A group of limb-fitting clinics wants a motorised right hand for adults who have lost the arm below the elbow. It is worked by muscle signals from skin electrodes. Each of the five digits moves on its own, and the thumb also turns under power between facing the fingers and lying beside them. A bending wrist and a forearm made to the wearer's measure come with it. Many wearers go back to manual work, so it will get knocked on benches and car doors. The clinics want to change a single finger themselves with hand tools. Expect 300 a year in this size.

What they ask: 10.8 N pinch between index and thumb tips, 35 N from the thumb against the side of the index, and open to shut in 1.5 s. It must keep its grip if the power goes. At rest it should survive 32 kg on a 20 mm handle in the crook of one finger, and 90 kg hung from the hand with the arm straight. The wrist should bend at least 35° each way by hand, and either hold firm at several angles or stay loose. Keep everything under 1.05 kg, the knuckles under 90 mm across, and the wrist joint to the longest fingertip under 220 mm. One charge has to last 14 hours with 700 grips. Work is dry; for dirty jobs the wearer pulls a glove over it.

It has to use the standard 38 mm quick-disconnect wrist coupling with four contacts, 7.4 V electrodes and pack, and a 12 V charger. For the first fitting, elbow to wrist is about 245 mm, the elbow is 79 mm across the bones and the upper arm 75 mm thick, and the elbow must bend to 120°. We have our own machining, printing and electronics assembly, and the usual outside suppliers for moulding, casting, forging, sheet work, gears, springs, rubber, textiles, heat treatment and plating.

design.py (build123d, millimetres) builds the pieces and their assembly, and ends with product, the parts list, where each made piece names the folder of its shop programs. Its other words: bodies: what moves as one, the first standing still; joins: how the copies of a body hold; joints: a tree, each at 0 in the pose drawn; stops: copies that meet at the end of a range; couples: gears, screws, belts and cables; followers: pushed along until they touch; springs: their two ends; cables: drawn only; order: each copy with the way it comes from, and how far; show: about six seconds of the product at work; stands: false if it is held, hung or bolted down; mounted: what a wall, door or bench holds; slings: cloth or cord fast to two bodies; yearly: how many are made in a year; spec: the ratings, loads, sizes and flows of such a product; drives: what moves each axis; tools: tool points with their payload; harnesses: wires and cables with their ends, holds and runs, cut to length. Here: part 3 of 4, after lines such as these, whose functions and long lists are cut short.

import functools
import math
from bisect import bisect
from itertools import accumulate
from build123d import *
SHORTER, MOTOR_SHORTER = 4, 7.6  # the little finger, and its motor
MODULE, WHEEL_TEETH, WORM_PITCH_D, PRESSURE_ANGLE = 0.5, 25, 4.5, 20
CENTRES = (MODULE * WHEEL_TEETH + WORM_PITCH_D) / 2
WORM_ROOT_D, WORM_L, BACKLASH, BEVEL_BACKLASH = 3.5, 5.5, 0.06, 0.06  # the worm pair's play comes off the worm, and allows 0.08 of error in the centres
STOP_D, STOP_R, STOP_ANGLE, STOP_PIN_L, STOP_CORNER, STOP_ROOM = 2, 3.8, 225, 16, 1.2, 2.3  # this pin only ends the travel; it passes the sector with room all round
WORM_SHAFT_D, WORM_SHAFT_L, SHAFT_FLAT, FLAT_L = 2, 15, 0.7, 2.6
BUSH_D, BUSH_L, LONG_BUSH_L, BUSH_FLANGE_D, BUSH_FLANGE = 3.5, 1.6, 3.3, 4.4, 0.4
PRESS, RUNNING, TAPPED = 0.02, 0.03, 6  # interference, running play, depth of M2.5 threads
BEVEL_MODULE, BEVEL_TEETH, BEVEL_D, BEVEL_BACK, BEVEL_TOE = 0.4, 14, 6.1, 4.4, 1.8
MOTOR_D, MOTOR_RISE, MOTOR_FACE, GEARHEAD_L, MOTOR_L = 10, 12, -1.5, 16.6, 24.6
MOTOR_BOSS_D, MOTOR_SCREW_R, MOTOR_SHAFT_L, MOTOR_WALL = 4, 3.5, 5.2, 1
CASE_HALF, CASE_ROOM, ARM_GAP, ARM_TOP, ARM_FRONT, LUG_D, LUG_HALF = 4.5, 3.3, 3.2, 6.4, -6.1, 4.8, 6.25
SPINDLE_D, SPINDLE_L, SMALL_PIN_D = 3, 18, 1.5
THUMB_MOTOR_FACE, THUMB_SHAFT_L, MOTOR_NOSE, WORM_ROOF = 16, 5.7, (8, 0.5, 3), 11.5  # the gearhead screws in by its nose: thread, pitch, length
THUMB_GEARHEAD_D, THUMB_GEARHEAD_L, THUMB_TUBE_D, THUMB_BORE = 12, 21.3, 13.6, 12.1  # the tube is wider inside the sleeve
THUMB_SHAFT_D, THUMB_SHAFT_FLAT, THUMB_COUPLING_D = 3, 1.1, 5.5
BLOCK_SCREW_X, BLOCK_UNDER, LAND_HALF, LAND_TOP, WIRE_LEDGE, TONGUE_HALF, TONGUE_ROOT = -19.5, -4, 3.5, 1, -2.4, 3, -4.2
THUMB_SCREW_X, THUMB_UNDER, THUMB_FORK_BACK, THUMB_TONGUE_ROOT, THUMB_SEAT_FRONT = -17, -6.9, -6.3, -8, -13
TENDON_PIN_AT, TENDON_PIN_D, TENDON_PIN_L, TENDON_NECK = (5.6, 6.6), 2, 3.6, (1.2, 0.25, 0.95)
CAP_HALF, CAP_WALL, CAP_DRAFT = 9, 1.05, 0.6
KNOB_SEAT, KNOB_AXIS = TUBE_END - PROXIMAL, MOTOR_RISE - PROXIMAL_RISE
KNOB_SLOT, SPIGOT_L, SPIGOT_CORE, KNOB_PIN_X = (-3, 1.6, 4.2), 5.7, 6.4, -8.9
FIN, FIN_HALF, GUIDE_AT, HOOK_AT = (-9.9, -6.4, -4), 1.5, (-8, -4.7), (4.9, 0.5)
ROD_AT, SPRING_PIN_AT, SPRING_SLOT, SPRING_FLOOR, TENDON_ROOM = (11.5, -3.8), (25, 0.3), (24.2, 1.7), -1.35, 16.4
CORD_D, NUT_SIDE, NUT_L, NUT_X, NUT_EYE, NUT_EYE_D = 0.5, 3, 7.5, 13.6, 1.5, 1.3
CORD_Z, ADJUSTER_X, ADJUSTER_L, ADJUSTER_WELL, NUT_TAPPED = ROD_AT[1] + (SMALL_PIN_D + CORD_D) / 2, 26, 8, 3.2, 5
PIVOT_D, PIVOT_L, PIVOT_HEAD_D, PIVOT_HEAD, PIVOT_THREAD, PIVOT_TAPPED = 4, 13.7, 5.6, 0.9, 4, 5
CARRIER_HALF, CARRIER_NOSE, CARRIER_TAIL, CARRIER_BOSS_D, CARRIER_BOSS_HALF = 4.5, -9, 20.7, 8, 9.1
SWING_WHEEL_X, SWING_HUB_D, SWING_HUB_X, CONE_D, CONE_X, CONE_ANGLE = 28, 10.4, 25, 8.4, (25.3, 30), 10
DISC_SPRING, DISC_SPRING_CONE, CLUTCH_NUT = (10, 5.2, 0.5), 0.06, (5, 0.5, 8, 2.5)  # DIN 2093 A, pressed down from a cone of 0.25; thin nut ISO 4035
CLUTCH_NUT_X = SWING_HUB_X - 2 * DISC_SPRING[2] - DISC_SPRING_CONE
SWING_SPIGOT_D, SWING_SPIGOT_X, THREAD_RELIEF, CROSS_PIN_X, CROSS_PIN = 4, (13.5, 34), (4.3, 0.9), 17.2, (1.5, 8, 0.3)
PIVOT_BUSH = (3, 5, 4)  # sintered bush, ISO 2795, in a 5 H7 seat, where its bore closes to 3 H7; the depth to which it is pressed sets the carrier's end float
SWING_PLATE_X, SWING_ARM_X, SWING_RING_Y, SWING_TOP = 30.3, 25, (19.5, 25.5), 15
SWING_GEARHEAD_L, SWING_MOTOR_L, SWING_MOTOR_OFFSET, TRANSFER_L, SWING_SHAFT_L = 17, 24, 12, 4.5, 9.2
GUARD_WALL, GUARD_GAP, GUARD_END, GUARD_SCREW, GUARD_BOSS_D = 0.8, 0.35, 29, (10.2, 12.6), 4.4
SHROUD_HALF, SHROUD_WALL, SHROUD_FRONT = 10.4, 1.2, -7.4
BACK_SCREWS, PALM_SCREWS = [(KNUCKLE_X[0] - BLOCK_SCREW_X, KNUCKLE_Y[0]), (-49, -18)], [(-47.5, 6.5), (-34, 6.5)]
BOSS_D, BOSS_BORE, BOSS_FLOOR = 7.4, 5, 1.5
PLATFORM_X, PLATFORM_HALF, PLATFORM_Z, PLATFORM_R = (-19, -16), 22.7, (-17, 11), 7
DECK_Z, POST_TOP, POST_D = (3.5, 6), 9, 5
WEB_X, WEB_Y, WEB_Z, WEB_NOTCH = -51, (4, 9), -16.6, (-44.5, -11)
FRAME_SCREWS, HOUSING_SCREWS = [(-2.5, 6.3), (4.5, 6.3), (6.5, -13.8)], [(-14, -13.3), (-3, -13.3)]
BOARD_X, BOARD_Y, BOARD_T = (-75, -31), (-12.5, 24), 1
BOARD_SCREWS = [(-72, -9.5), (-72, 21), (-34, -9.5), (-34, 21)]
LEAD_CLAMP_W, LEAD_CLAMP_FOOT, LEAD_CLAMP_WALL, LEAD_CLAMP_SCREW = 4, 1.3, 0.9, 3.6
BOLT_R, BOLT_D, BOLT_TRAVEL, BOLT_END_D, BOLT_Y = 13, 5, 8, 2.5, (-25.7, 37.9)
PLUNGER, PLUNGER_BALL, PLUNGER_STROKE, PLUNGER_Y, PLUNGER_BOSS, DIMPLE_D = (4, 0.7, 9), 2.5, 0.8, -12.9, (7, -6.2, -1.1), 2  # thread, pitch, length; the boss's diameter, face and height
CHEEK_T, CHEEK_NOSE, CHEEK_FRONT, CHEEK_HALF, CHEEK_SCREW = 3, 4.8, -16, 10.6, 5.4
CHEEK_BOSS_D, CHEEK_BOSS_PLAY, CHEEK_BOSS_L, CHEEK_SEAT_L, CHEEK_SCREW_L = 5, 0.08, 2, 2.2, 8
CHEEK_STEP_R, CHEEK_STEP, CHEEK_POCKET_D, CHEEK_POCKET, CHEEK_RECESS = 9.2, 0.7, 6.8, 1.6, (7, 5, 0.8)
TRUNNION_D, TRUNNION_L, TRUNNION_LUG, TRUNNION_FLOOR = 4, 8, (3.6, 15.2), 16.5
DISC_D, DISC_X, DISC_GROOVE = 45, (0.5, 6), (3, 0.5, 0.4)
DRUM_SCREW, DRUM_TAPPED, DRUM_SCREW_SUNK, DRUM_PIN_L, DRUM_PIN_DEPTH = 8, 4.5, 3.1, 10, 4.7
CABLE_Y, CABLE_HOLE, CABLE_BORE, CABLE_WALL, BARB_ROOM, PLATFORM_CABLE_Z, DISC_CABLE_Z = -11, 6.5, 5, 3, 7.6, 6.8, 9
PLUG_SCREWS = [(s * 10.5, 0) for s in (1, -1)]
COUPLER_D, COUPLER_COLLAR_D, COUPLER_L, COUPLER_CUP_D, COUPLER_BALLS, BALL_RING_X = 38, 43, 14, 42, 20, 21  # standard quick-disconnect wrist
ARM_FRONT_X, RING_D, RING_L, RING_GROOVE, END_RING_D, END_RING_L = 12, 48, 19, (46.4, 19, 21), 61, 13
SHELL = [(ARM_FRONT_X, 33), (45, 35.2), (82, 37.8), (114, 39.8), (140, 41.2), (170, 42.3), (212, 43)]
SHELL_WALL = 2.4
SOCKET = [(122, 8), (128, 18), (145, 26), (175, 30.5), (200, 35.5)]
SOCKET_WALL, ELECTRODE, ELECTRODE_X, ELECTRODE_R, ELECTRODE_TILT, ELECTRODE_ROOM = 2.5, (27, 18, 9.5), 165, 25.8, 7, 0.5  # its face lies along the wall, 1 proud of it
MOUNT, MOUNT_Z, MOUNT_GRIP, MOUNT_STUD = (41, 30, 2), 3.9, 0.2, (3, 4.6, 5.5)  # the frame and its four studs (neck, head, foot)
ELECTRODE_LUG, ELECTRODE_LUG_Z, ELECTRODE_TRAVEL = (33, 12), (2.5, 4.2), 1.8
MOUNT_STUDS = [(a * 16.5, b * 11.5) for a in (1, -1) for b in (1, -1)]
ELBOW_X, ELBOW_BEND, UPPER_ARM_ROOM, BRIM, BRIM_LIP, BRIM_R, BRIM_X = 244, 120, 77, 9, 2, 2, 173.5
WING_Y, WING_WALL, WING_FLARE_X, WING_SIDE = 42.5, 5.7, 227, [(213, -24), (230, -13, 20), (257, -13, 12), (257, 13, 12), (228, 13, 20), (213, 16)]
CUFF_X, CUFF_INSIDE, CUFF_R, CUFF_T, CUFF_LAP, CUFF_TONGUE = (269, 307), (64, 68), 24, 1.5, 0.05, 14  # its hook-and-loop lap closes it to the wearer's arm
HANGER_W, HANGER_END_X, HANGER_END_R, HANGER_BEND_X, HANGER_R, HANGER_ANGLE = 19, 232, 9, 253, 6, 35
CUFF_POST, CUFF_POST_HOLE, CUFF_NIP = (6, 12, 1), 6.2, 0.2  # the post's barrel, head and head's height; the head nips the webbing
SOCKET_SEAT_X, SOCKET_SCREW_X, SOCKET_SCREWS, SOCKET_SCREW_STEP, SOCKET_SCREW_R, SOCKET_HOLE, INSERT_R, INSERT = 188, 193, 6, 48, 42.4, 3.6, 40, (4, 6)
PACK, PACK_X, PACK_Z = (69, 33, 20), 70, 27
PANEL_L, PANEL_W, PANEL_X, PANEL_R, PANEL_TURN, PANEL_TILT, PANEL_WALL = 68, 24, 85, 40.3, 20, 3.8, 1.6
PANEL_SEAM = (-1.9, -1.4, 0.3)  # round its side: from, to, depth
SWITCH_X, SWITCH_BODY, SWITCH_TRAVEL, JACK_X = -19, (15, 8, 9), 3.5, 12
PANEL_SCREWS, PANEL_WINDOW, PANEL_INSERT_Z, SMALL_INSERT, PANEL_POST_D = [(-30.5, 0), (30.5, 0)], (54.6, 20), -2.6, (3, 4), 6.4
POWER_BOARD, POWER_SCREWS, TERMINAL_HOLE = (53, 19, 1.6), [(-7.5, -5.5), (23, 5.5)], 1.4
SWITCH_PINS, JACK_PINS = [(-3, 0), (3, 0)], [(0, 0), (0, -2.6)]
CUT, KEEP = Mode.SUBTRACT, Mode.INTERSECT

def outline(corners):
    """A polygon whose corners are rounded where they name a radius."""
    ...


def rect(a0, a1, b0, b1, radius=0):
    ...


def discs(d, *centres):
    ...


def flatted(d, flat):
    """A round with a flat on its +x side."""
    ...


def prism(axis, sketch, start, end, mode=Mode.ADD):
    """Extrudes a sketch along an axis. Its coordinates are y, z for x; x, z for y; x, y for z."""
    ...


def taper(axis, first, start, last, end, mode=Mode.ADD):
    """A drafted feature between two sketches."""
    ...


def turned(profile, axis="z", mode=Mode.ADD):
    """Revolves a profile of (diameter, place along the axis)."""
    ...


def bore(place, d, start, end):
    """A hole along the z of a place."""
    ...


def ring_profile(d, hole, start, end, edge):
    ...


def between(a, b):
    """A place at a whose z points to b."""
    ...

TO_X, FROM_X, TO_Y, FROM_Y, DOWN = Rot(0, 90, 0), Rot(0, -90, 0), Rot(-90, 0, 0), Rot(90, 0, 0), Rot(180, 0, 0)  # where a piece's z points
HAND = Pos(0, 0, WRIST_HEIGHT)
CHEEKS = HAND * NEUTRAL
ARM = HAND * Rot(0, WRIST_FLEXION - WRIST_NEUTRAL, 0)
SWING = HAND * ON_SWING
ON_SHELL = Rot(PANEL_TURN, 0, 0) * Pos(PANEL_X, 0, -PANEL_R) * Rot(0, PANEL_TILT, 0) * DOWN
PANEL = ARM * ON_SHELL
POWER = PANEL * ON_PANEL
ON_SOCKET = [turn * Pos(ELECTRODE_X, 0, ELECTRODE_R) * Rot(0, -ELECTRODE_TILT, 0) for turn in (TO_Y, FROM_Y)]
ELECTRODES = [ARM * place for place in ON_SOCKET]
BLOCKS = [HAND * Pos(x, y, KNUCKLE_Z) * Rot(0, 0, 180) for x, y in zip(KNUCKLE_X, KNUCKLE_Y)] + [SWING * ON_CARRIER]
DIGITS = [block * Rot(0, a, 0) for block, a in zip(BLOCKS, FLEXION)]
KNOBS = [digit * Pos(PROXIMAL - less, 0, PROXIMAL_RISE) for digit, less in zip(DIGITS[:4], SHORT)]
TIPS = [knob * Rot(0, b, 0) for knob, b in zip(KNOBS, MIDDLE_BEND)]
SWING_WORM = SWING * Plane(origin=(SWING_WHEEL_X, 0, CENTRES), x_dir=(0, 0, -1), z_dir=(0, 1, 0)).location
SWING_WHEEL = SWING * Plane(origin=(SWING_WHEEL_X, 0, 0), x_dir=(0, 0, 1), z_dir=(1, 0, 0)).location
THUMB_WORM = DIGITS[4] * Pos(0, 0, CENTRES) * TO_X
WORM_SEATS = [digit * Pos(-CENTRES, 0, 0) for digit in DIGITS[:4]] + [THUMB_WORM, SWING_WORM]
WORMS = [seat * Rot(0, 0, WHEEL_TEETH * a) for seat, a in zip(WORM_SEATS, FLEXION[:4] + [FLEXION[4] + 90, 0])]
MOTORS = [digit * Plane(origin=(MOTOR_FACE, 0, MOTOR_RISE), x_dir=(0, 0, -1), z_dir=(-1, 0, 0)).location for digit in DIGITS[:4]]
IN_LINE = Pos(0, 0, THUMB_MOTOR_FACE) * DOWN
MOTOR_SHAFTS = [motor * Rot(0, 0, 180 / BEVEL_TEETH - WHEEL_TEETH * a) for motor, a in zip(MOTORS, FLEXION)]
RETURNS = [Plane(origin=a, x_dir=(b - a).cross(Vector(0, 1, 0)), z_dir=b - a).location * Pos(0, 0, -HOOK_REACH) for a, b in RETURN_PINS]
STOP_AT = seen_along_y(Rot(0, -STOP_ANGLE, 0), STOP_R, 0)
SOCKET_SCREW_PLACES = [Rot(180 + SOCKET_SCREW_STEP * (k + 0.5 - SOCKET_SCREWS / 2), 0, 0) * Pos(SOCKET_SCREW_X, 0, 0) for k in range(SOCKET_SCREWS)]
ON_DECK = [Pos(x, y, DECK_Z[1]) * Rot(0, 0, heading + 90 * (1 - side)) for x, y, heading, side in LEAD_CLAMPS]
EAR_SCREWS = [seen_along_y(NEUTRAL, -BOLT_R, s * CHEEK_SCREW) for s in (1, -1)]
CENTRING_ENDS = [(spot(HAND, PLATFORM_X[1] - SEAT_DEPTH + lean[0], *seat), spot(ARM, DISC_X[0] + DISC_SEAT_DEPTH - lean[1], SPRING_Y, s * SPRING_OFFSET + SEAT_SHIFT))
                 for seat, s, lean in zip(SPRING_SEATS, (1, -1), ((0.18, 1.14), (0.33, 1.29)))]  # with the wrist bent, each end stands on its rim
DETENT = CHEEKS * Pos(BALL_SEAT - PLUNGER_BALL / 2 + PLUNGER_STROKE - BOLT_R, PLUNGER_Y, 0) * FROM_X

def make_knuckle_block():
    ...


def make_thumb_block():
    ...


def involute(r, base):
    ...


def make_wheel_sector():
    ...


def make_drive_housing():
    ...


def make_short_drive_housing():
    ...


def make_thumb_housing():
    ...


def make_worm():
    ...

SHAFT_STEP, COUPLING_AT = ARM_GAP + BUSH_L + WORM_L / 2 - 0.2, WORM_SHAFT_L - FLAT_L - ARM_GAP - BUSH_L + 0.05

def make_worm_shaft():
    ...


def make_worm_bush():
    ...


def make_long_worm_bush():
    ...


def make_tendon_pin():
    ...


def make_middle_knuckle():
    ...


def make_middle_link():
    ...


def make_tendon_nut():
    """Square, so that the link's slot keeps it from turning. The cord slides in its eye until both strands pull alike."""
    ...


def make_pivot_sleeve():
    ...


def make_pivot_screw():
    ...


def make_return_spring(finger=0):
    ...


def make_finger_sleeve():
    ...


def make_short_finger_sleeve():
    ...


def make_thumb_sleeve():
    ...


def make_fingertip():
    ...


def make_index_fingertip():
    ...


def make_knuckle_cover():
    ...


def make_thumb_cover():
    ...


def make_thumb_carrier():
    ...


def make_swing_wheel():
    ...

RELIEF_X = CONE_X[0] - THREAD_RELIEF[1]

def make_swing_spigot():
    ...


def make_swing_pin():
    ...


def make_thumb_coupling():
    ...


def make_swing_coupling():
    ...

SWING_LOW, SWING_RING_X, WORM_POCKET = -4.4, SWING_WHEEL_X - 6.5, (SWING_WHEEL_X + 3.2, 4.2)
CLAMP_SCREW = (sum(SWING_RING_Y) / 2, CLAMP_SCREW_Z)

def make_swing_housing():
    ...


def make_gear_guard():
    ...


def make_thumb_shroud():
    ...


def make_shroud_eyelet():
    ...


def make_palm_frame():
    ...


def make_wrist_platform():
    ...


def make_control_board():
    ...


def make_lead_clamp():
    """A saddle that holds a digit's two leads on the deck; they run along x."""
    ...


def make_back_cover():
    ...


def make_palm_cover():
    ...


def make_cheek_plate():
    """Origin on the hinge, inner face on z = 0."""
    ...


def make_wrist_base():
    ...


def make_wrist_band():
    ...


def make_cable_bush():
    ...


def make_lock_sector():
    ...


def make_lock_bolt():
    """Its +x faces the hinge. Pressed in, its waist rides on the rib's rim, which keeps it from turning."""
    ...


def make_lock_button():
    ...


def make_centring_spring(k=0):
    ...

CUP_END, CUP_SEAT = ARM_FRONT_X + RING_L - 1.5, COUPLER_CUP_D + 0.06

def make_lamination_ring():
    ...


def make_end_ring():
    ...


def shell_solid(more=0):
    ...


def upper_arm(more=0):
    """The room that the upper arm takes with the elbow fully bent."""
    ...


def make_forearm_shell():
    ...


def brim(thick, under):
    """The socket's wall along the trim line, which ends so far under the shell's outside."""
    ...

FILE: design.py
def socket_wings(start, inside, outside):
    with BuildPart() as p:
        back = WING_Y + WING_WALL
        revolve(outline([(start, inside), (start, outside), (WING_FLARE_X - 5, back, 12), (CUFF_X[0], back), (CUFF_X[0], WING_Y - 2), (WING_FLARE_X, WING_Y - 2)]).face(), Axis.X)
        prism("y", outline(WING_SIDE), -50, 50, KEEP)
        face = [(start, inside - 9), (WING_FLARE_X, WING_Y, 12), (CUFF_X[1], WING_Y)]  # flat where the hanger swings
        prism("z", outline(face + [(x, -y, *r) for x, y, *r in face[::-1]]), -50, 50, CUT)
        prism("y", discs(CUFF_POST_HOLE, (ELBOW_X, 0)), -50, 50, CUT)
    return p.part


def electrode_outline(more):
    a, b = ELECTRODE[0] / 2 + more, ELECTRODE[1] / 2 + more
    return rect(-a, a, -b, b, 3 + more)


def lug_outline(more):
    a, b = (size / 2 + more for size in ELECTRODE_LUG)
    return rect(-a, a, -b, b, 1 + more)


def electrode_seat():
    """The window, the beds of the lugs and the room for the rubber frame, and the frame's studs."""
    (long, wide, thick), (neck, head, foot) = MOUNT, MOUNT_STUD
    top = MOUNT_Z + thick + 0.1
    with BuildPart() as room:
        prism("z", electrode_outline(ELECTRODE_ROOM), -3, MOUNT_Z)
        prism("z", lug_outline(ELECTRODE_ROOM), ELECTRODE_LUG_Z[0], MOUNT_Z)
        prism("z", rect(-long / 2 - 0.5, long / 2 + 0.5, -wide / 2 - 0.5, wide / 2 + 0.5, 4), MOUNT_Z - 0.2, 20)
    with BuildPart() as stud:
        turned([(0, -3), (foot, -3), (foot, MOUNT_Z), (neck, MOUNT_Z), (neck, top), (head, top), (head, top + 0.5), (neck - 0.6, top + 1.7), (0, top + 1.7)])
    return room.part, [stud.part.moved(Pos(*at)) for at in MOUNT_STUDS]


def make_inner_socket():
    end, rim = SHELL[-1]
    seat = rim - SHELL_WALL - 0.2
    room, posts = electrode_seat()
    with BuildPart() as limb:
        with BuildSketch():
            with BuildLine():
                inner = Spline((SOCKET[0][0] + SOCKET_WALL, SOCKET[0][1] - 0.5), (SOCKET[1][0] + 1.6, SOCKET[1][1] - 1.9), *[(x, r - SOCKET_WALL) for x, r in SOCKET[2:]], (end + 2, seat - 2))
                Polyline(inner @ 1, (end + 2, 0), (SOCKET[0][0] + SOCKET_WALL, 0), inner @ 0)
            make_face()
        revolve(axis=Axis.X)
        add(upper_arm())
        fillet([e for e in limb.edges().filter_by(GeomType.BSPLINE) if e.center().Z > 10], BRIM_R)
    with BuildPart() as p:
        with BuildSketch():
            with BuildLine():
                outer = Spline(*SOCKET[:-1])
                Polyline(outer @ 1, (SOCKET_SEAT_X, seat - 0.3), (end, seat), (end, rim), (end + 2, rim - 0.3), (end + 2, 0), (SOCKET[0][0], 0), outer @ 0)
            make_face()
        revolve(axis=Axis.X)
        add(brim(BRIM, SHELL_WALL + 0.3))
        add(brim(BRIM_LIP, 0))
        for place in ON_SOCKET:
            add(room.moved(place), mode=CUT)
            add([post.moved(place) for post in posts])
        add(limb.part, mode=CUT)
        add(socket_wings(end + 2, seat - 2, rim - 0.3))
        for place in SOCKET_SCREW_PLACES:
            bore(place, INSERT[0], INSERT_R - INSERT[1] - 0.5, rim)
    return p.part


HANGER_Y = (WING_Y - CUFF_T, CUFF_INSIDE[0] / 2)  # its inner face, at the wing and at the cuff


def make_elbow_cuff():
    """One piece of webbing: a band that laps on the back of the arm, and a hanger on each side."""
    (a, b), r, t = (size / 2 for size in CUFF_INSIDE), CUFF_R, CUFF_T
    lap, slant = t + CUFF_LAP, math.radians(HANGER_ANGLE)
    band = lambda m: [(a - r - CUFF_TONGUE, b + m), (a + m, b + m, r + m), (a + m, -b - m, r + m), (-a - m, -b - m, r + m), (-a - m, b + lap + m, r + m), (a + lap + m, b + lap + m, r + lap + m), (a + lap + m, 0)]
    knee, shift = HANGER_BEND_X + (HANGER_Y[0] - HANGER_Y[1]) / math.tan(slant), t * math.tan(slant / 2)
    (high, low), start = HANGER_Y, HANGER_END_X
    hanger = [(start, high), (HANGER_BEND_X, high, HANGER_R), (knee, low, HANGER_R + t), (CUFF_X[0], low),
              (CUFF_X[0], low + t), (knee + shift, low + t, HANGER_R), (HANGER_BEND_X + shift, high + t, HANGER_R + t), (start, high + t)]
    with BuildPart() as p:
        for s in (1, -1):
            prism("z", outline([(x, s * y, *rest) for x, y, *rest in hanger]), -HANGER_W, HANGER_W)
        prism("y", rect(start, CUFF_X[1], -HANGER_W / 2, HANGER_W / 2, HANGER_END_R), -50, 50, KEEP)
        prism("x", outline(band(0) + band(t)[::-1]), *CUFF_X)
        prism("y", discs(CUFF_POST_HOLE, (ELBOW_X, 0)), -50, 50, CUT)
    return p.part


SWITCH_HOLES, JACK_HOLES = ([(at + x, -y) for x, y in pins] for at, pins in ((SWITCH_X, SWITCH_PINS), (JACK_X, JACK_PINS)))


def make_power_board():
    long, wide, thick = POWER_BOARD
    with BuildPart() as p:
        prism("z", rect(-long / 2, long / 2, -wide / 2, wide / 2, 2), 0, thick)
        prism("z", discs(2.2, *POWER_SCREWS), 0, thick, CUT)
        prism("z", discs(TERMINAL_HOLE, *SWITCH_HOLES, *JACK_HOLES), 0, thick, CUT)
    return p.part


def make_electrode_mount():
    long, wide, thick = MOUNT
    with BuildPart() as p:
        prism("z", rect(-long / 2, long / 2, -wide / 2, wide / 2, 3.5), 0, thick)
        prism("z", electrode_outline(-MOUNT_GRIP), 0, thick, CUT)
        prism("z", discs(MOUNT_STUD[0], *MOUNT_STUDS), 0, thick, CUT)
    return p.part


def make_switch_panel():
    """Origin in the middle of its outer face."""
    a, b, w = PANEL_L / 2, PANEL_W / 2, PANEL_WALL
    long, wide, _ = SWITCH_BODY
    deep = PANEL_SEAM[2]
    with BuildSketch() as seam:
        Rectangle(PANEL_L + 2, PANEL_W + 2)
        RectangleRounded(PANEL_L - 2 * deep, PANEL_W - 2 * deep, 6 - deep, mode=CUT)
    with BuildPart() as p:
        prism("z", rect(-a, a, -b, b, 6), -8, 0)
        chamfer(p.edges().group_by(Axis.Z)[-1], 1.1)
        prism("z", seam.sketch, *PANEL_SEAM[:2], CUT)
        prism("z", rect(-PANEL_WINDOW[0] / 2, PANEL_WINDOW[0] / 2, w - b, b - w, 2.5), -8, -w, CUT)
        add(shell_solid(0.02).moved(ON_SHELL.inverse()), mode=CUT)
        posts = [(x, -y) for x, y in POWER_SCREWS]
        prism("z", discs(PANEL_POST_D, *posts), -SWITCH_BODY[2], -w)
        prism("z", discs(SMALL_INSERT[0], *posts), -SWITCH_BODY[2], SMALL_INSERT[1] + 1 - SWITCH_BODY[2], CUT)
        with Locations(*PANEL_SCREWS):
            CounterSinkHole(1.1, 2.3, 8, 90)
        prism("z", rect(SWITCH_X - long / 2 - 0.1, SWITCH_X + long / 2 + 0.1, -wide / 2 - 0.1, wide / 2 + 0.1), -w, 0, CUT)
        prism("z", discs(8.2, (JACK_X, 0)), -w, 0, CUT)
    return p.part


# ======== Bought parts ========
def hexagon(across):
    with BuildSketch() as s:
        RegularPolygon(across / 2, 6, major_radius=False)
    return s.sketch


def screw(d, length, head, key, top):
    with BuildPart() as p:
        turned([(0, -length), (0.76 * d, -length), (d, 0.12 * d - length), *head, (0, top)])
        prism("z", hexagon(key), top - 0.36 * d, top, CUT)
    return p.part


def make_cap_screw(d, length):
    wide, key = {1.6: (3, 1.5), 2: (3.8, 1.5), 2.5: (4.5, 2), 3: (5.5, 2.5)}[d]
    return screw(d, length, [(d, 0), (wide, 0), (wide, 0.9 * d), (wide - 0.15 * d, d)], key, d)


def hexalobular(across):
    with BuildSketch() as s:
        Circle(across / 2)
        with PolarLocations(0.55 * across, 6):
            Circle(0.19 * across, mode=CUT)
        fillet(s.vertices(), 0.06 * across)
    return s.sketch


def make_button_screw(d, length, recess=None):
    wide, high, key = {2.5: (4.7, 1.4, 1.5), 3: (5.7, 1.65, 2)}[d]
    with BuildPart() as p:
        with BuildSketch(Plane.XZ):
            with BuildLine():
                Polyline((0.24 * wide, high), (0, high), (0, -length), (0.38 * d, -length), (d / 2, 0.12 * d - length), (d / 2, 0), (wide / 2, 0), (wide / 2, 0.15 * high))
                RadiusArc((0.24 * wide, high), (wide / 2, 0.15 * high), 0.55 * wide)
            make_face()
        revolve()
        prism("z", recess or hexagon(key), 0.35 * high, high, CUT)
    return p.part


def make_plug_screw():
    return screw(3, 10, [(3, -1.86), (6.72, 0)], 2, 0)


def make_panel_screw():
    return screw(2, 6, [(2, -1.24), (4.48, 0)], 1.3, 0)


def make_insert(d, length):
    with BuildPart() as p:
        prism("z", discs(d), -length, 0)
        prism("z", discs(d - 1), -length, 0, CUT)
    return p.part


CUFF_GRIP = CUFF_T - CUFF_NIP + WING_WALL


def make_cuff_post():
    """The sleeve of a binding screw; origin under its head."""
    d, head, high = CUFF_POST
    with BuildPart() as p:
        turned([(0, -high), (head - 3, -high), (head, -0.3), (head, 0), (d, 0), (d, CUFF_GRIP), (4, CUFF_GRIP), (4, 0.5), (0, 0.5)])
    return p.part


def make_cuff_screw():
    _, head, high = CUFF_POST
    return screw(4, 5, [(4, 0), (head, 0), (head, 0.6), (head - 3, high + 0.6)], 2.5, high + 0.6)


def make_cross_pin():
    d, length, wall = CROSS_PIN
    with BuildPart() as p:
        turned(ring_profile(d, d - 2 * wall, 0, length, 0.1))
        prism("z", rect(0, d, -0.12, 0.12), 0, length, CUT)
    return p.part


def make_clutch_spring():
    d, hole, t = DISC_SPRING
    with BuildPart() as p:
        turned([(d, 0), (d, t), (hole, t + DISC_SPRING_CONE), (hole, DISC_SPRING_CONE)])
    return p.part


def make_clutch_nut():
    d, _, across, high = CLUTCH_NUT
    with BuildPart() as p:
        prism("z", hexagon(across), 0, high)
        turned([(d, 0), (across - 0.1, 0), (across + 1.4, 0.55), (across + 1.4, high - 0.55), (across - 0.1, high), (d, high)], mode=KEEP)
    return p.part


def make_pan_screw(d, length):
    high = {1.6: 1.3, 2: 1.6}[d]
    with BuildPart() as p:
        turned([(0, -length), (d - 0.4, -length), (d, 0.2 - length), (d, 0), (2 * d, 0), (2 * d, 0.45 * high), (1.25 * d, high), (0, high)])
        for a, b in ((d / 2, 0.18), (0.18, d / 2)):
            prism("z", rect(-a, a, -b, b), 0.5, high, CUT)
    return p.part


def make_dowel(d, length):
    with BuildPart() as p:
        turned(ring_profile(d, 0, 0, length, 0.1 * d))
    return p.part


def make_pivot_bush():
    hole, d, length = PIVOT_BUSH
    with BuildPart() as p:
        turned(ring_profile(d + PRESS, hole, 0, length, 0.2))
    return p.part


def make_bevel_gear():
    """Origin at the apex of the pitch cone; one tooth is centred on +x."""
    cone = BEVEL_MODULE * BEVEL_TEETH / math.sqrt(2)  # also the pitch radius of the back cone's spur gear
    base = cone * math.cos(math.radians(PRESSURE_ANGLE))
    half_tooth = lambda r: (math.pi * BEVEL_MODULE / 2 - BEVEL_BACKLASH) / (2 * cone) + involute(cone, base) - involute(max(r, base), base)

    def corner(rise, side):
        turn = side * (math.pi / BEVEL_TEETH - half_tooth(cone + rise) * math.sqrt(2))
        r = (cone + rise) / math.sqrt(2)
        point = Vector(r * math.cos(turn), r * math.sin(turn), (rise - cone) / math.sqrt(2))
        return point / -point.Z

    rises = [f * BEVEL_MODULE for f in (-1.25, -0.6, 0, 0.55, 1.15)]
    gap = [corner(r, 1) for r in rises] + [corner(r, -1) for r in rises[::-1]]
    tip = (cone + BEVEL_MODULE) / (cone - BEVEL_MODULE)
    with BuildPart() as cutter:
        near, far = BEVEL_TOE - 0.2, BEVEL_BACK + 0.2
        taper("z", outline([(v.X * near, v.Y * near) for v in gap]), -near, outline([(v.X * far, v.Y * far) for v in gap]), -far)
    with BuildPart() as p:
        turned([(0, -BEVEL_BACK), (BEVEL_D, -BEVEL_BACK), (BEVEL_D, -BEVEL_D / 2 / tip), (2 * BEVEL_TOE * tip, -BEVEL_TOE), (0, -BEVEL_TOE)])
        with PolarLocations(0, BEVEL_TEETH, 180 / BEVEL_TEETH):
            add(cutter.part, mode=CUT)
        prism("z", flatted(WORM_SHAFT_D + 0.03, SHAFT_FLAT + 0.02), -BEVEL_BACK, 0, CUT)
    return p.part


def gearhead(length):
    """Origin on its front face, shaft toward +z."""
    prism("z", discs(MOTOR_D), -length, 0)
    prism("z", discs(MOTOR_BOSS_D), 0, MOTOR_WALL)
    prism("z", discs(WORM_SHAFT_D + 0.04), -3, MOTOR_WALL, CUT)


def make_gearmotor(less=0):
    with BuildPart() as p:
        gearhead(GEARHEAD_L)
        turned(ring_profile(MOTOR_D, 0, less - GEARHEAD_L - MOTOR_L, -GEARHEAD_L, 0.3))
        prism("z", discs(1.6, (MOTOR_SCREW_R, 0), (-MOTOR_SCREW_R, 0)), -2.8, 0, CUT)
    return p.part


def make_thumb_gearmotor():
    nose, _, length = MOTOR_NOSE
    with BuildPart() as p:
        prism("z", discs(THUMB_GEARHEAD_D), -THUMB_GEARHEAD_L, 0)
        turned([(0, 0), (nose, 0), (nose, length - 0.3), (nose - 0.6, length), (0, length)])
        turned(ring_profile(MOTOR_D, 0, -THUMB_GEARHEAD_L - MOTOR_L, -THUMB_GEARHEAD_L, 0.3))
        prism("z", discs(THUMB_SHAFT_D + 0.04), -3, length, CUT)
    return p.part


def make_detent_plunger():
    """Origin on its nose, ball toward +z."""
    (d, _, length), r, lip = PLUNGER, PLUNGER_BALL / 2, 0.15
    with BuildPart() as p:
        turned(ring_profile(d, 0, -length, 0, 0.32))
        prism("z", discs(2 * math.sqrt(r * r - (r - PLUNGER_STROKE - lip) ** 2) + 0.04), -lip, 0, CUT)  # rolled in, it keeps the ball
        prism("z", discs(PLUNGER_BALL + 0.1), -lip - 0.6 * length, -lip, CUT)
        prism("z", rect(-d, d, -0.3, 0.3), -length, 0.7 - length, CUT)
    return p.part


def make_detent_ball():
    with BuildPart() as p:
        with Locations((0, 0, PLUNGER_STROKE - PLUNGER_BALL / 2)):
            Sphere(PLUNGER_BALL / 2)
    return p.part


def make_output_shaft(length=MOTOR_SHAFT_L, d=WORM_SHAFT_D, flat=SHAFT_FLAT):
    with BuildPart() as p:
        turned(ring_profile(d, 0, -2.95, length, 0.15))
        prism("z", rect(flat, 2, -2, 2), length - FLAT_L, length, CUT)
    return p.part


def make_swing_gearmotor():
    beside = (0, -SWING_MOTOR_OFFSET)
    with BuildPart() as p:
        gearhead(SWING_GEARHEAD_L)
        prism("z", rect(-5.2, 5.2, -SWING_MOTOR_OFFSET - 5.2, 5.2, 2), -SWING_GEARHEAD_L - TRANSFER_L, -SWING_GEARHEAD_L)
        prism("z", discs(MOTOR_D, beside), -SWING_GEARHEAD_L, SWING_MOTOR_L - SWING_GEARHEAD_L - 3)
        prism("z", discs(MOTOR_D - 2, beside), 0, SWING_MOTOR_L - SWING_GEARHEAD_L)
    return p.part


def make_coupler_plug():
    a, b = DISC_X[1], ARM_FRONT_X - 0.2
    with BuildPart() as p:
        turned([(0, a), (COUPLER_COLLAR_D + 1.4, a), (COUPLER_COLLAR_D + 1.4, a + 3), (COUPLER_COLLAR_D, a + 3.4), (COUPLER_COLLAR_D, b), (COUPLER_D, b),
                (COUPLER_D, b + COUPLER_L - 1), (COUPLER_D - 2, b + COUPLER_L), (8.1, b + COUPLER_L), (8.1, b + 3), (0, b + 3)], "x")
        with Locations(*[Rot(360 * (k + 0.5) / COUPLER_BALLS, 0, 0) * Pos(BALL_RING_X, 0, COUPLER_D / 2 - 0.6) for k in range(COUPLER_BALLS)]):
            Sphere(1.5)  # the ball ring, locked
        for d, x in ((COUPLER_COLLAR_D, a + 4.4), (COUPLER_D, b + 2), (COUPLER_D, b + 5)):  # seams between its rings
            turned([(d - 0.8, x), (d + 1, x), (d + 1, x + 0.4), (d - 0.8, x + 0.4)], "x", CUT)
        prism("x", discs(3, *PLUG_SCREWS), a, a + 6, CUT)
    return p.part


def make_coupler_cup():
    a, floor, seat = ARM_FRONT_X, ARM_FRONT_X + COUPLER_L - 0.15, COUPLER_D + 0.08
    groove = [(seat, BALL_RING_X + 1.55), (seat + 1.9, BALL_RING_X + 0.6), (seat + 1.9, BALL_RING_X - 0.6), (seat, BALL_RING_X - 1.55)]
    with BuildPart() as p:
        turned([(0, a + 3), (8, a + 3), (8, floor), (seat, floor), *groove, (seat, a), (COUPLER_CUP_D, a), (COUPLER_CUP_D, CUP_END), (16, CUP_END), (16, CUP_END + 4), (0, CUP_END + 4)], "x")
    return p.part


def make_pack():
    with BuildPart() as p:
        Box(*PACK)
        fillet(p.edges().filter_by(Axis.X), 3)
    return p.part


def make_electrode():
    with BuildPart() as p:
        prism("z", electrode_outline(0), 0, ELECTRODE[2] - 0.5)
        fillet(p.edges().group_by(Axis.Z)[0], 1.2)
        prism("z", lug_outline(0), *ELECTRODE_LUG_Z)
        for x in (-9, 0, 9):
            prism("z", rect(x - 2, x + 2, -6, 6, 1), -0.5, 0)  # skin contacts
    return p.part


def make_switch_body():
    long, wide, deep = SWITCH_BODY
    with BuildPart() as p:
        prism("z", rect(-long / 2, long / 2, -wide / 2, wide / 2), -deep, 0)
        prism("z", rect(-long / 2 - 1, long / 2 + 1, -wide / 2 - 1, wide / 2 + 1, 1), 0, 0.4)
        prism("z", rect(-2 - SWITCH_TRAVEL / 2, 2 + SWITCH_TRAVEL / 2, -2.05, 2.05), -3, 0.4, CUT)
        for s in (1, -1):  # its two catches
            prism("y", rect(s * (long / 2 - 1.3), s * (long / 2 - 0.6), 1 - deep, -0.4), -wide / 2, wide / 2, CUT)
            prism("y", rect(s * (long / 2 - 1.3), s * long / 2, -0.8, -0.4), -wide / 2, wide / 2, CUT)
            prism("y", outline([(s * long / 2, -PANEL_WALL - 0.05), (s * (long / 2 + 0.6), -PANEL_WALL - 0.05), (s * long / 2, -PANEL_WALL - 2.5)]), -2, 2)
        for x, y in SWITCH_PINS:
            prism("z", rect(x - 0.25, x + 0.25, y - 0.5, y + 0.5), -deep - 3, -deep)
    return p.part


def make_switch_slider():
    with BuildPart() as p:
        prism("z", rect(-2, 2, -2, 2), -2.95, 4.5)
        chamfer(p.edges().group_by(Axis.Z)[-1], 0.6)
    return p.part


def make_charge_socket():
    with BuildPart() as p:
        deep = SWITCH_BODY[2]
        turned([(0, -deep), (8, -deep), (8, 0), (10.2, 0), (10.2, 1), (9.2, 1.5), (3.9, 1.5), (3.9, -7.5), (1.3, -7.5), (1.3, 0.5), (0, 0.5)])
        for x, y in JACK_PINS:
            prism("z", rect(x - 0.5, x + 0.5, y - 0.15, y + 0.15), -deep - 3, -deep)
    return p.part


def make_charge_socket_nut():
    with BuildPart() as p:
        prism("z", hexagon(10), -2, 0)
        prism("z", discs(8), -2, 0, CUT)
    return p.part

if __name__ == "__main__":
    block, wheel, long_housing, worm, worm_shaft, bush = make_knuckle_block(), make_wheel_sector(), make_drive_housing(), make_worm(), make_worm_shaft(), make_worm_bush()
    bevel, gearmotor, output, motor_screw = make_bevel_gear(), make_gearmotor(), make_output_shaft(), make_pan_screw(1.6, 3)
    knob, link, pivot, pivot_screw, tendon_pin = make_middle_knuckle(), make_middle_link(), make_pivot_sleeve(), make_pivot_screw(), make_tendon_pin()
    sleeve, tip, cap, eyelet, cheek = make_finger_sleeve(), make_fingertip(), make_knuckle_cover(), make_shroud_eyelet(), make_cheek_plate()
    spindle, long_pin, short_pin, trunnion = make_dowel(SPINDLE_D, SPINDLE_L), make_dowel(SMALL_PIN_D, 12), make_dowel(SMALL_PIN_D, 8), make_dowel(TRUNNION_D, TRUNNION_L)
    block_screw, cheek_screw, cover_screw = make_button_screw(2.5, 10), make_button_screw(3, CHEEK_SCREW_L, hexalobular(2.8)), make_button_screw(2.5, 6)
    frame_screw, sector_screw, board_screw = make_cap_screw(2.5, 8), make_cap_screw(3, 6), make_cap_screw(2, 5)
    plug_screw, pivot_bush, cable_bush, electrode, mount = make_plug_screw(), make_pivot_bush(), make_cable_bush(), make_electrode(), make_electrode_mount()
    stop_pin, insert, socket_screw = make_dowel(STOP_D, STOP_PIN_L), make_insert(*INSERT), make_button_screw(3, 8)
    small_insert, panel_screw, cuff_post, cuff_screw = make_insert(*SMALL_INSERT), make_panel_screw(), make_cuff_post(), make_cuff_screw()
    long_bush, clutch_spring, tendon_nut, tendon_screw = make_long_worm_bush(), make_clutch_spring(), make_tendon_nut(), make_cap_screw(1.6, ADJUSTER_L)
    lead_clamp, deck_screw = make_lead_clamp(), make_pan_screw(2, 4)
    across = lambda place, at, length: place * Pos(at[0], -length / 2, at[1]) * TO_Y
    SIDES = ((1, TO_Y), (-1, FROM_Y))
    assembly = Compound(children=[
        ARM * make_forearm_shell(),  # Forearm shell-1
        ARM * make_inner_socket(),  # Inner socket-1
        *[ARM * place * Pos(0, 0, INSERT_R) * insert for place in SOCKET_SCREW_PLACES],  # Socket insert
        *[ARM * place * Pos(0, 0, SOCKET_SCREW_R) * socket_screw for place in SOCKET_SCREW_PLACES],  # Socket screw
        ARM * make_end_ring(),  # End ring-1
        ARM * make_lamination_ring(),  # Lamination ring-1
        ARM * make_coupler_cup(),  # Coupler cup-1
        ARM * Pos(PACK_X, 0, PACK_Z - PACK[2] / 2) * make_pack(),  # Battery pack-1
        ARM * DOWN * make_elbow_cuff(),  # Elbow cuff-1
        *[ARM * Pos(ELBOW_X, s * (HANGER_Y[0] + CUFF_NIP), 0) * turn * cuff_post for s, turn in SIDES],  # Cuff post
        *[ARM * Pos(ELBOW_X, s * (WING_Y + WING_WALL), 0) * turn * cuff_screw for s, turn in SIDES],  # Cuff screw
        *[place * electrode for place in ELECTRODES],  # Electrode
        *[place * Pos(0, 0, MOUNT_Z) * mount for place in ELECTRODES],  # Electrode mount
        PANEL * make_switch_panel(),  # Switch panel-1
        PANEL * Pos(SWITCH_X, 0, 0) * make_switch_body(),  # Power switch-1
        PANEL * Pos(SWITCH_X + SWITCH_TRAVEL / 2, 0, 0) * make_switch_slider(),  # Switch slider-1
        PANEL * Pos(JACK_X, 0, 0) * make_charge_socket(),  # Charge socket-1
        PANEL * Pos(JACK_X, 0, -PANEL_WALL) * make_charge_socket_nut(),  # Charge socket nut-1
        POWER * make_power_board(),  # Power board-1
        *[POWER * Pos(*at) * small_insert for at in POWER_SCREWS],  # Panel insert
        *[PANEL * Pos(*at, PANEL_INSERT_Z) * small_insert for at in PANEL_SCREWS],  # Panel insert
        *[PANEL * Pos(*at, -0.06) * panel_screw for at in PANEL_SCREWS],  # Panel screw
        ARM * make_coupler_plug(),  # Coupler plug-1
        ARM * make_wrist_base(),  # Wrist base-1
        ARM * make_lock_sector(),  # Lock sector-1
        *[ARM * Pos(DISC_X[1] - DRUM_SCREW_SUNK, 0, s * DRUM_SCREW) * TO_X * sector_screw for s in (1, -1)],  # Sector screw
        ARM * Pos(DISC_X[1] - DRUM_PIN_L, 0, 0) * TO_X * make_dowel(TRUNNION_D, DRUM_PIN_L),  # Sector pin-1
        *[ARM * Pos(DISC_X[0] + 0.04, *at) * FROM_X * plug_screw for at in PLUG_SCREWS],  # Plug screw
        *[ARM * Pos(0, s * (PLATFORM_HALF + 2 - TRUNNION_L), 0) * turn * trunnion for s, turn in SIDES],  # Trunnion
        *[CHEEKS * Pos(0, s * PLATFORM_HALF, 0) * turn * cheek for s, turn in SIDES],  # Cheek plate
        *[HAND * Pos(x, s * (PLATFORM_HALF + CHEEK_T - CHEEK_POCKET), z) * turn * cheek_screw for s, turn in SIDES for x, z in EAR_SCREWS],  # Cheek screw
        CHEEKS * Pos(-BOLT_R, 0, 0) * TO_Y * make_lock_bolt(),  # Lock bolt-1
        CHEEKS * Pos(-BOLT_R, PLATFORM_HALF + CHEEK_T + BOLT_TRAVEL + 0.3, 0) * TO_Y * make_lock_button(),  # Lock button-1
        DETENT * make_detent_plunger(),  # Detent plunger-1
        DETENT * make_detent_ball(),  # Detent ball-1
        HAND * make_wrist_band(),  # Wrist band-1
        between(*CENTRING_ENDS[0]) * make_centring_spring(0),  # Upper centring spring-1
        between(*CENTRING_ENDS[1]) * make_centring_spring(1),  # Lower centring spring-1
        *[place * cable_bush for place in (ARM * Pos(DISC_X[0], CABLE_Y, DISC_CABLE_Z) * TO_X, HAND * Pos(PLATFORM_X[1], CABLE_Y, PLATFORM_CABLE_Z) * FROM_X)],  # Cable bush
        HAND * make_wrist_platform(),  # Wrist platform-1
        HAND * make_palm_frame(),  # Palm frame-1
        *[HAND * Pos(PLATFORM_X[1], y, z) * TO_X * frame_screw for y, z in FRAME_SCREWS + HOUSING_SCREWS],  # Frame screw
        *[HAND * place * lead_clamp for place in ON_DECK],  # Lead clamp
        *[HAND * place * Pos(0, LEAD_CLAMP_SCREW, LEAD_CLAMP_FOOT) * deck_screw for place in ON_DECK],  # Deck screw
        HAND * Pos(0, 0, POST_TOP) * make_control_board(),  # Control board-1
        *[HAND * Pos(x, y, POST_TOP + BOARD_T) * board_screw for x, y in BOARD_SCREWS],  # Board screw
        *[POWER * Pos(*at, POWER_BOARD[2]) * board_screw for at in POWER_SCREWS],  # Board screw
        HAND * make_back_cover(),  # Back cover-1
        HAND * make_palm_cover(),  # Palm cover-1
        *[HAND * Pos(x, y, POST_TOP + BOSS_FLOOR) * cover_screw for x, y in BACK_SCREWS],  # Cover screw
        *[HAND * Pos(x, y, WEB_Z - BOSS_FLOOR) * DOWN * cover_screw for x, y in PALM_SCREWS],  # Cover screw
        SWING * make_swing_housing(),  # Swing housing-1
        SWING_WORM * Pos(0, 0, SWING_RING_Y[0]) * DOWN * make_swing_gearmotor(),  # Swing gearmotor-1
        SWING_WORM * Pos(0, 0, SWING_RING_Y[0]) * DOWN * make_output_shaft(SWING_SHAFT_L),  # Swing output shaft-1
        SWING_WORM * Pos(0, 0, COUPLING_AT) * make_swing_coupling(),  # Swing coupling-1
        SWING_WHEEL * make_swing_wheel(),  # Swing wheel-1
        SWING_WHEEL * make_swing_spigot(),  # Swing spigot-1
        *[SWING * Pos(SWING_HUB_X - k * DISC_SPRING[2], 0, 0) * FROM_X * clutch_spring for k in range(2)],  # Clutch spring
        SWING * Pos(CLUTCH_NUT_X, 0, 0) * FROM_X * make_clutch_nut(),  # Clutch nut-1
        SWING * make_gear_guard(),  # Gear guard-1
        SWING * make_thumb_carrier(),  # Thumb carrier-1
        *[SWING * Pos(x, 0, 0) * TO_X * pivot_bush for x in (CONE_X[1] + 0.05, CARRIER_NOSE - 0.2)],  # Pivot bush
        SWING * Pos(CARRIER_NOSE - 6.3, 0, 0) * TO_X * make_swing_pin(),  # Swing pin-1
        across(SWING, (CROSS_PIN_X, 0), CROSS_PIN[1]) * make_cross_pin(),  # Cross pin-1
        SWING * Pos(SWING_RING_X, *CLAMP_SCREW) * FROM_X * make_cap_screw(2, 12),  # Clamp screw-1
        SWING * Pos(SWING_ARM_X - GUARD_WALL, *GUARD_SCREW) * FROM_X * board_screw,  # Guard screw-1
        SWING * make_thumb_shroud(),  # Thumb shroud-1
        *[SWING * Pos(0, -s * (SHROUD_HALF + 0.03), 0) * turn * eyelet for s, turn in SIDES],  # Shroud eyelet
        *[place * block for place in BLOCKS[:4]],  # Knuckle block
        BLOCKS[4] * make_thumb_block(),  # Thumb block-1
        *[place * Pos(BLOCK_SCREW_X, 0, BLOCK_UNDER) * DOWN * block_screw for place in BLOCKS[:4]],  # Block screw
        BLOCKS[4] * Pos(THUMB_SCREW_X, 0, THUMB_UNDER) * DOWN * make_button_screw(2.5, 12),  # Thumb block screw-1
        *[place * wheel for place in BLOCKS],  # Wheel sector
        *[across(place, (0, 0), SPINDLE_L) * spindle for place in BLOCKS],  # Spindle
        *[across(place, STOP_AT, STOP_PIN_L) * stop_pin for place in BLOCKS],  # Stop pin
        *[place * cap for place in BLOCKS[:4]],  # Knuckle cover
        BLOCKS[4] * make_thumb_cover(),  # Thumb cover-1
        *[place * Pos(TENDON_PIN_AT[0], s * (CAP_HALF + 0.05 - TENDON_PIN_L), TENDON_PIN_AT[1]) * turn * tendon_pin for place in BLOCKS[:4] for s, turn in SIDES],  # Tendon pin
        *[place * long_housing for place in DIGITS[:3]],  # Drive housing
        DIGITS[4] * make_thumb_housing(),  # Thumb housing-1
        DIGITS[3] * make_short_drive_housing(),  # Short drive housing-1
        *[place * gearmotor for place in MOTORS[:3]],  # Gearmotor
        *[place * output for place in MOTOR_SHAFTS[:3]],  # Gearmotor shaft
        THUMB_WORM * IN_LINE * make_thumb_gearmotor(),  # Thumb gearmotor-1
        WORMS[4] * IN_LINE * make_output_shaft(THUMB_SHAFT_L, THUMB_SHAFT_D, THUMB_SHAFT_FLAT),  # Thumb gearmotor shaft-1
        WORMS[4] * Pos(0, 0, COUPLING_AT) * make_thumb_coupling(),  # Thumb coupling-1
        MOTORS[3] * make_gearmotor(MOTOR_SHORTER),  # Short gearmotor-1
        MOTOR_SHAFTS[3] * output,  # Short gearmotor shaft-1
        *[place * Pos(s * MOTOR_SCREW_R, 0, MOTOR_WALL) * motor_screw for place in MOTORS for s in (1, -1)],  # Motor screw
        *[place * worm for place in WORMS],  # Worm
        *[place * Pos(0, 0, -ARM_GAP - BUSH_L) * worm_shaft for place in WORMS],  # Worm shaft
        *[place * DOWN * Pos(0, 0, ARM_GAP) * bush for place in WORM_SEATS],  # Worm bush
        *[place * Pos(0, 0, ARM_GAP) * long_bush for place in WORM_SEATS],  # Long worm bush
        *[place * Pos(0, 0, MOTOR_RISE) * bevel for place in WORMS[:4]],  # Bevel gear
        *[place * Pos(0, 0, CENTRES + MOTOR_FACE) * bevel for place in MOTOR_SHAFTS],  # Bevel gear
        *[place * knob for place in KNOBS],  # Middle knuckle
        *[across(place, (KNOB_PIN_X, KNOB_AXIS), 12) * long_pin for place in KNOBS],  # Long pin
        *[across(place, ROD_AT, 12) * long_pin for place in TIPS],  # Long pin
        *[across(place, at, 8) * short_pin for at in (GUIDE_AT, HOOK_AT) for place in KNOBS],  # Short pin
        *[across(place, SPRING_PIN_AT, 8) * short_pin for place in TIPS],  # Short pin
        *[across(place, (0, 0), PIVOT_L) * pivot for place in KNOBS],  # Pivot sleeve
        *[place * Pos(0, s * PIVOT_L / 2, 0) * turn * pivot_screw for place in KNOBS for s, turn in SIDES],  # Pivot screw
        *[place * link for place in TIPS],  # Middle link
        *[place * Pos(NUT_X, 0, CORD_Z) * tendon_nut for place in TIPS],  # Tendon nut
        *[place * Pos(ADJUSTER_X, 0, CORD_Z) * TO_X * tendon_screw for place in TIPS],  # Tendon screw
        RETURNS[0] * make_return_spring(0),  # Index return spring-1
        RETURNS[1] * make_return_spring(1),  # Middle return spring-1
        RETURNS[2] * make_return_spring(2),  # Ring return spring-1
        RETURNS[3] * make_return_spring(3),  # Little return spring-1
        *[place * sleeve for place in DIGITS[:3]],  # Finger sleeve
        DIGITS[3] * make_short_finger_sleeve(),  # Short finger sleeve-1
        DIGITS[4] * make_thumb_sleeve(),  # Thumb sleeve-1
        TIPS[0] * make_index_fingertip(),  # Index fingertip-1
        *[place * tip for place in TIPS[1:]],  # Fingertip
    ])


# ======== Product ========
def made(name, material, finish, **more):
    return {name: {"folder": name.lower().replace(" ", "_"), "material": material, "finish": finish, **more}}


def hard_pin(d, length, finish="steel"):
    return {"bought": f"hardened dowel pin {d} m6 x {length}, steel, ISO 8734", "material": "hardened steel, 60 HRC", "finish": finish, "grams": round(0.0061 * d * d * length, 2)}


def thread(male, d, pitch, start, end):
    return {"male": male, "d": d, "pitch": pitch, "from": list(start), "to": list(end)}


ALLOY, STAINLESS, HARD_STAINLESS, BRONZE, RUBBER = "aluminium 7075-T6", "stainless steel 303", "stainless steel 420", "phosphor bronze", "rubber NBR"
TOUGH_STEEL, GEAR_STEEL, ACETAL, BRASS = "alloy steel 42CrMo4", "case-hardening steel 16MnCr5", "acetal (POM)", "brass C360"
ANODISED, PLASTIC, SOFT = "black anodised", "black plastic", "black rubber"
LONG_UNIT = "DC gear motor 10 mm, 4.5 V 1.5 W, with planetary gearhead 64:1 and leads"
SHORT_UNIT = "DC gear motor 10 mm, 4.5 V 0.75 W, with planetary gearhead 64:1 and leads"
THUMB_UNIT = "coreless DC gear motor 10 mm, 6 V 3 W, with 12 mm planetary gearhead 64:1 for 0.3 N m and 0.45 at peak, 3 mm shaft, M8 x 0.5 nose and leads"
SWING_UNIT = "coreless DC gear motor 10 mm, 4.5 V 1.5 W, with 4:1 transfer gearbox, 16:1 planetary gearhead and leads"
COUPLER_UNIT = "prosthetic quick-disconnect wrist 38 mm with ball lock, detent ratchet and 4-pole coaxial slip ring, 6 A"
SWITCH_UNIT = "slide switch SPST 30 V 6 A, snap-in panel type 17 x 10, with pins for a board"
JACK_UNIT = "charging jack for a 3.5 mm barrel plug, with M8 bush, nut and pins for a board, 16 V 2 A"
PLUNGER_UNIT = "ball plunger M4 x 9, slot, steel, 4 to 9 N"
BINDING_SCREW = "binding screw M4, barrel 6 x 7, heads 12, stainless A2"
MOTOR_THREADS = [thread(False, 1.6, 0.35, (s * MOTOR_SCREW_R, 0, 0), (s * MOTOR_SCREW_R, 0, -2.8)) for s in (1, -1)]
NAMES = ["index", "middle", "ring", "little", "thumb"]

pieces = {
    **made("Forearm shell", "ASA", "#1b1b1e plastic"), **made("Inner socket", "PETG", "#d9d6cc plastic"), **made("Switch panel", "ASA", PLASTIC),
    **made("Elbow cuff", "fabric", "black fabric"), **made("Power board", "FR4", "green plastic"),
    **made("End ring", "PVC", "#cfd2c4 plastic"), **made("Lamination ring", "aluminium 6061-T6", ANODISED), **made("Electrode mount", "silicone", "grey rubber"),
    **made("Wrist base", ALLOY, "gold"), **made("Lock sector", TOUGH_STEEL, "blackened steel"), **made("Cheek plate", TOUGH_STEEL, "nickel"),
    **made("Lock bolt", HARD_STAINLESS, "stainless steel"), **made("Lock button", ALLOY, ANODISED), **made("Wrist band", "fabric", "black fabric"),
    **made("Upper centring spring", "spring steel", "blackened steel"), **made("Lower centring spring", "spring steel", "blackened steel"),
    **made("Cable bush", ACETAL, PLASTIC), **made("Wrist platform", ALLOY, ANODISED), **made("Palm frame", ALLOY, ANODISED), **made("Control board", "FR4", "green plastic"),
    **made("Back cover", "PC-ABS", PLASTIC), **made("Palm cover", "PC-ABS", PLASTIC), **made("Thumb shroud", "PC-ABS", PLASTIC),
    **made("Knuckle cover", "PC-ABS", PLASTIC), **made("Thumb cover", "PC-ABS", PLASTIC), **made("Gear guard", "resin", PLASTIC), **made("Lead clamp", "resin", PLASTIC),
    **made("Swing housing", ALLOY, ANODISED), **made("Swing coupling", TOUGH_STEEL, "blackened steel"), **made("Swing wheel", GEAR_STEEL, "steel"),
    **made("Swing spigot", TOUGH_STEEL, "blackened steel", threads=[thread(True, *CLUTCH_NUT[:2], (0, 0, CARRIER_TAIL - SWING_WHEEL_X), (0, 0, RELIEF_X - SWING_WHEEL_X))]),
    **made("Swing pin", HARD_STAINLESS, "steel"), **made("Thumb carrier", ALLOY, ANODISED), **made("Shroud eyelet", STAINLESS, "blackened steel"),
    **made("Knuckle block", ALLOY, ANODISED), **made("Thumb block", ALLOY, ANODISED), **made("Wheel sector", GEAR_STEEL, "blackened steel"), **made("Tendon pin", HARD_STAINLESS, "stainless steel"),
    **made("Drive housing", ALLOY, ANODISED), **made("Short drive housing", ALLOY, ANODISED),
    **made("Thumb housing", ALLOY, ANODISED, threads=[thread(False, *MOTOR_NOSE[:2], (THUMB_MOTOR_FACE, 0, CENTRES), (THUMB_MOTOR_FACE - MOTOR_NOSE[2] - 1, 0, CENTRES))]),
    **made("Thumb coupling", TOUGH_STEEL, "blackened steel"),
    **made("Worm", GEAR_STEEL, "steel"), **made("Worm shaft", HARD_STAINLESS, "steel"), **made("Worm bush", BRONZE, "bronze"), **made("Long worm bush", BRONZE, "bronze"),
    **made("Middle knuckle", "PA6-GF30", PLASTIC), **made("Middle link", ALLOY, ANODISED), **made("Tendon nut", BRASS, "brass"),
    **made("Pivot sleeve", STAINLESS, "stainless steel", threads=[thread(False, 2, 0.4, (0, 0, z), (0, 0, z + PIVOT_TAPPED)) for z in (0, PIVOT_L - PIVOT_TAPPED)]),
    **made("Pivot screw", STAINLESS, "stainless steel", threads=[thread(True, 2, 0.4, (0, 0, -1.3), (0, 0, -PIVOT_THREAD))]),
    **{name: entry for finger in NAMES[:4] for name, entry in made(f"{finger.title()} return spring", "spring steel", "steel").items()},
    **made("Finger sleeve", RUBBER, SOFT), **made("Short finger sleeve", RUBBER, SOFT), **made("Thumb sleeve", RUBBER, SOFT),
    **made("Index fingertip", RUBBER, SOFT), **made("Fingertip", RUBBER, SOFT),
    "Gearmotor": {"bought": LONG_UNIT, "material": "steel", "finish": "steel", "grams": 17.5, "threads": MOTOR_THREADS},
    "Gearmotor shaft": {"bought": LONG_UNIT, "material": "steel", "finish": "steel", "grams": 0.2},
    "Short gearmotor": {"bought": SHORT_UNIT, "material": "steel", "finish": "steel", "grams": 14.5, "threads": MOTOR_THREADS},
    "Short gearmotor shaft": {"bought": SHORT_UNIT, "material": "steel", "finish": "steel", "grams": 0.2},
    "Thumb gearmotor": {"bought": THUMB_UNIT, "material": "steel", "finish": "steel", "grams": 28.5, "threads": [thread(True, *MOTOR_NOSE[:2], (0, 0, 0), (0, 0, MOTOR_NOSE[2]))]},
    "Thumb gearmotor shaft": {"bought": THUMB_UNIT, "material": "steel", "finish": "steel", "grams": 0.5},
    "Detent plunger": {"bought": PLUNGER_UNIT, "material": "mild steel", "finish": "blackened steel", "grams": 0.67, "threads": [thread(True, *PLUNGER[:2], (0, 0, -PLUNGER[2]), (0, 0, 0))]},
    "Detent ball": {"bought": PLUNGER_UNIT, "material": "hardened steel", "finish": "hardened steel", "grams": 0.064},
    "Swing gearmotor": {"bought": SWING_UNIT, "material": "steel", "finish": "blackened steel", "grams": 22},
    "Swing output shaft": {"bought": SWING_UNIT, "material": "steel", "finish": "steel", "grams": 0.3},
    "Bevel gear": {"bought": "mitre gear, module 0.4, 14 teeth, bore 2 with flat, hardened steel", "material": "hardened steel", "finish": "steel", "grams": 0.35},
    "Pivot bush": {"bought": "sintered bronze bush 3 x 5 x 4", "material": "sintered bronze SINT-A50, oil-soaked", "finish": "bronze", "grams": 0.33},
    "Coupler plug": {"bought": COUPLER_UNIT, "material": "steel", "finish": "blackened steel", "grams": 62,
                     "threads": [thread(False, 3, 0.5, (DISC_X[1], *at), (DISC_X[1] + 6, *at)) for at in PLUG_SCREWS]},
    "Coupler cup": {"bought": COUPLER_UNIT, "material": "steel", "finish": "blackened steel", "grams": 38},
    "Battery pack": {"bought": "lithium polymer pack 7.4 V 2400 mAh, 2 cells of 10 C, with 10 A protection board, 10 k thermistor and 4-pole Micro-Fit socket", "material": "lithium polymer", "finish": "blue plastic", "grams": 96},
    "Electrode": {"bought": "myoelectric skin electrode with amplifier, 27 x 18 x 9.5, 7.4 V, with two suspension lugs and 3-pole socket", "material": "plastic", "finish": "grey plastic", "grams": 4.5},
    "Cuff post": {"bought": f"sleeve of a {BINDING_SCREW}", "material": "stainless steel A2", "finish": "stainless steel", "grams": 1.7, "threads": [thread(False, 4, 0.7, (0, 0, CUFF_GRIP), (0, 0, 0.5))]},
    "Cuff screw": {"bought": BINDING_SCREW, "material": "stainless steel A2", "finish": "stainless steel", "grams": 1.6, "threads": [thread(True, 4, 0.7, (0, 0, 0), (0, 0, -5))]},
    "Panel insert": {"bought": "INSERT M2x4"}, "Panel screw": {"bought": "ISO10642 M2x6", "finish": "blackened steel"},
    "Power switch": {"bought": SWITCH_UNIT, "material": "pa66", "finish": PLASTIC, "grams": 2},
    "Switch slider": {"bought": SWITCH_UNIT, "material": "pa66", "finish": "red plastic", "grams": 0.2},
    "Charge socket": {"bought": JACK_UNIT, "material": "pa6, glass-filled", "finish": PLASTIC, "grams": 1, "threads": [thread(True, 8, 0.75, (0, 0, -SWITCH_BODY[2]), (0, 0, 0))]},
    "Charge socket nut": {"bought": JACK_UNIT, "material": "brass, nickel-plated", "finish": "nickel", "grams": 0.6, "threads": [thread(False, 8, 0.75, (0, 0, -2), (0, 0, 0))]},
    "Spindle": {"bought": "ISO2338 3x18", "finish": "stainless steel"}, "Sector pin": hard_pin(TRUNNION_D, DRUM_PIN_L), "Trunnion": hard_pin(TRUNNION_D, TRUNNION_L),
    "Long pin": hard_pin(SMALL_PIN_D, 12, "blackened steel"), "Short pin": hard_pin(SMALL_PIN_D, 8, "blackened steel"), "Stop pin": hard_pin(STOP_D, STOP_PIN_L),
    "Cross pin": {"bought": "slotted spring pin 1.5 x 8, wall 0.3", "material": "spring steel", "finish": "blackened steel", "grams": 0.07},
    "Clutch spring": {"bought": "disc spring DIN 2093 A, 10 x 5.2 x 0.5, 325 N", "material": "spring steel 51CrV4", "finish": "phosphated, dark grey", "grams": 0.22, "flexible": True},
    "Clutch nut": {"bought": "ISO4035 M5x0.5", "finish": "blackened steel"}, "Tendon screw": {"bought": "ISO4762 M1.6x8"},
    "Socket insert": {"bought": "INSERT M3x6"}, "Socket screw": {"bought": "ISO7380 M3x8", "finish": "blackened steel"},
    "Block screw": {"bought": "ISO7380 M2.5x10", "finish": "stainless steel"}, "Thumb block screw": {"bought": "ISO7380 M2.5x12", "finish": "stainless steel"},
    "Cheek screw": {"bought": "button head screw M3 x 8, hexalobular socket T10, stainless A2", "material": "stainless steel A2", "finish": "stainless steel", "grams": 0.6,
                    "threads": [thread(True, 3, 0.5, (0, 0, 0), (0, 0, -CHEEK_SCREW_L))]},
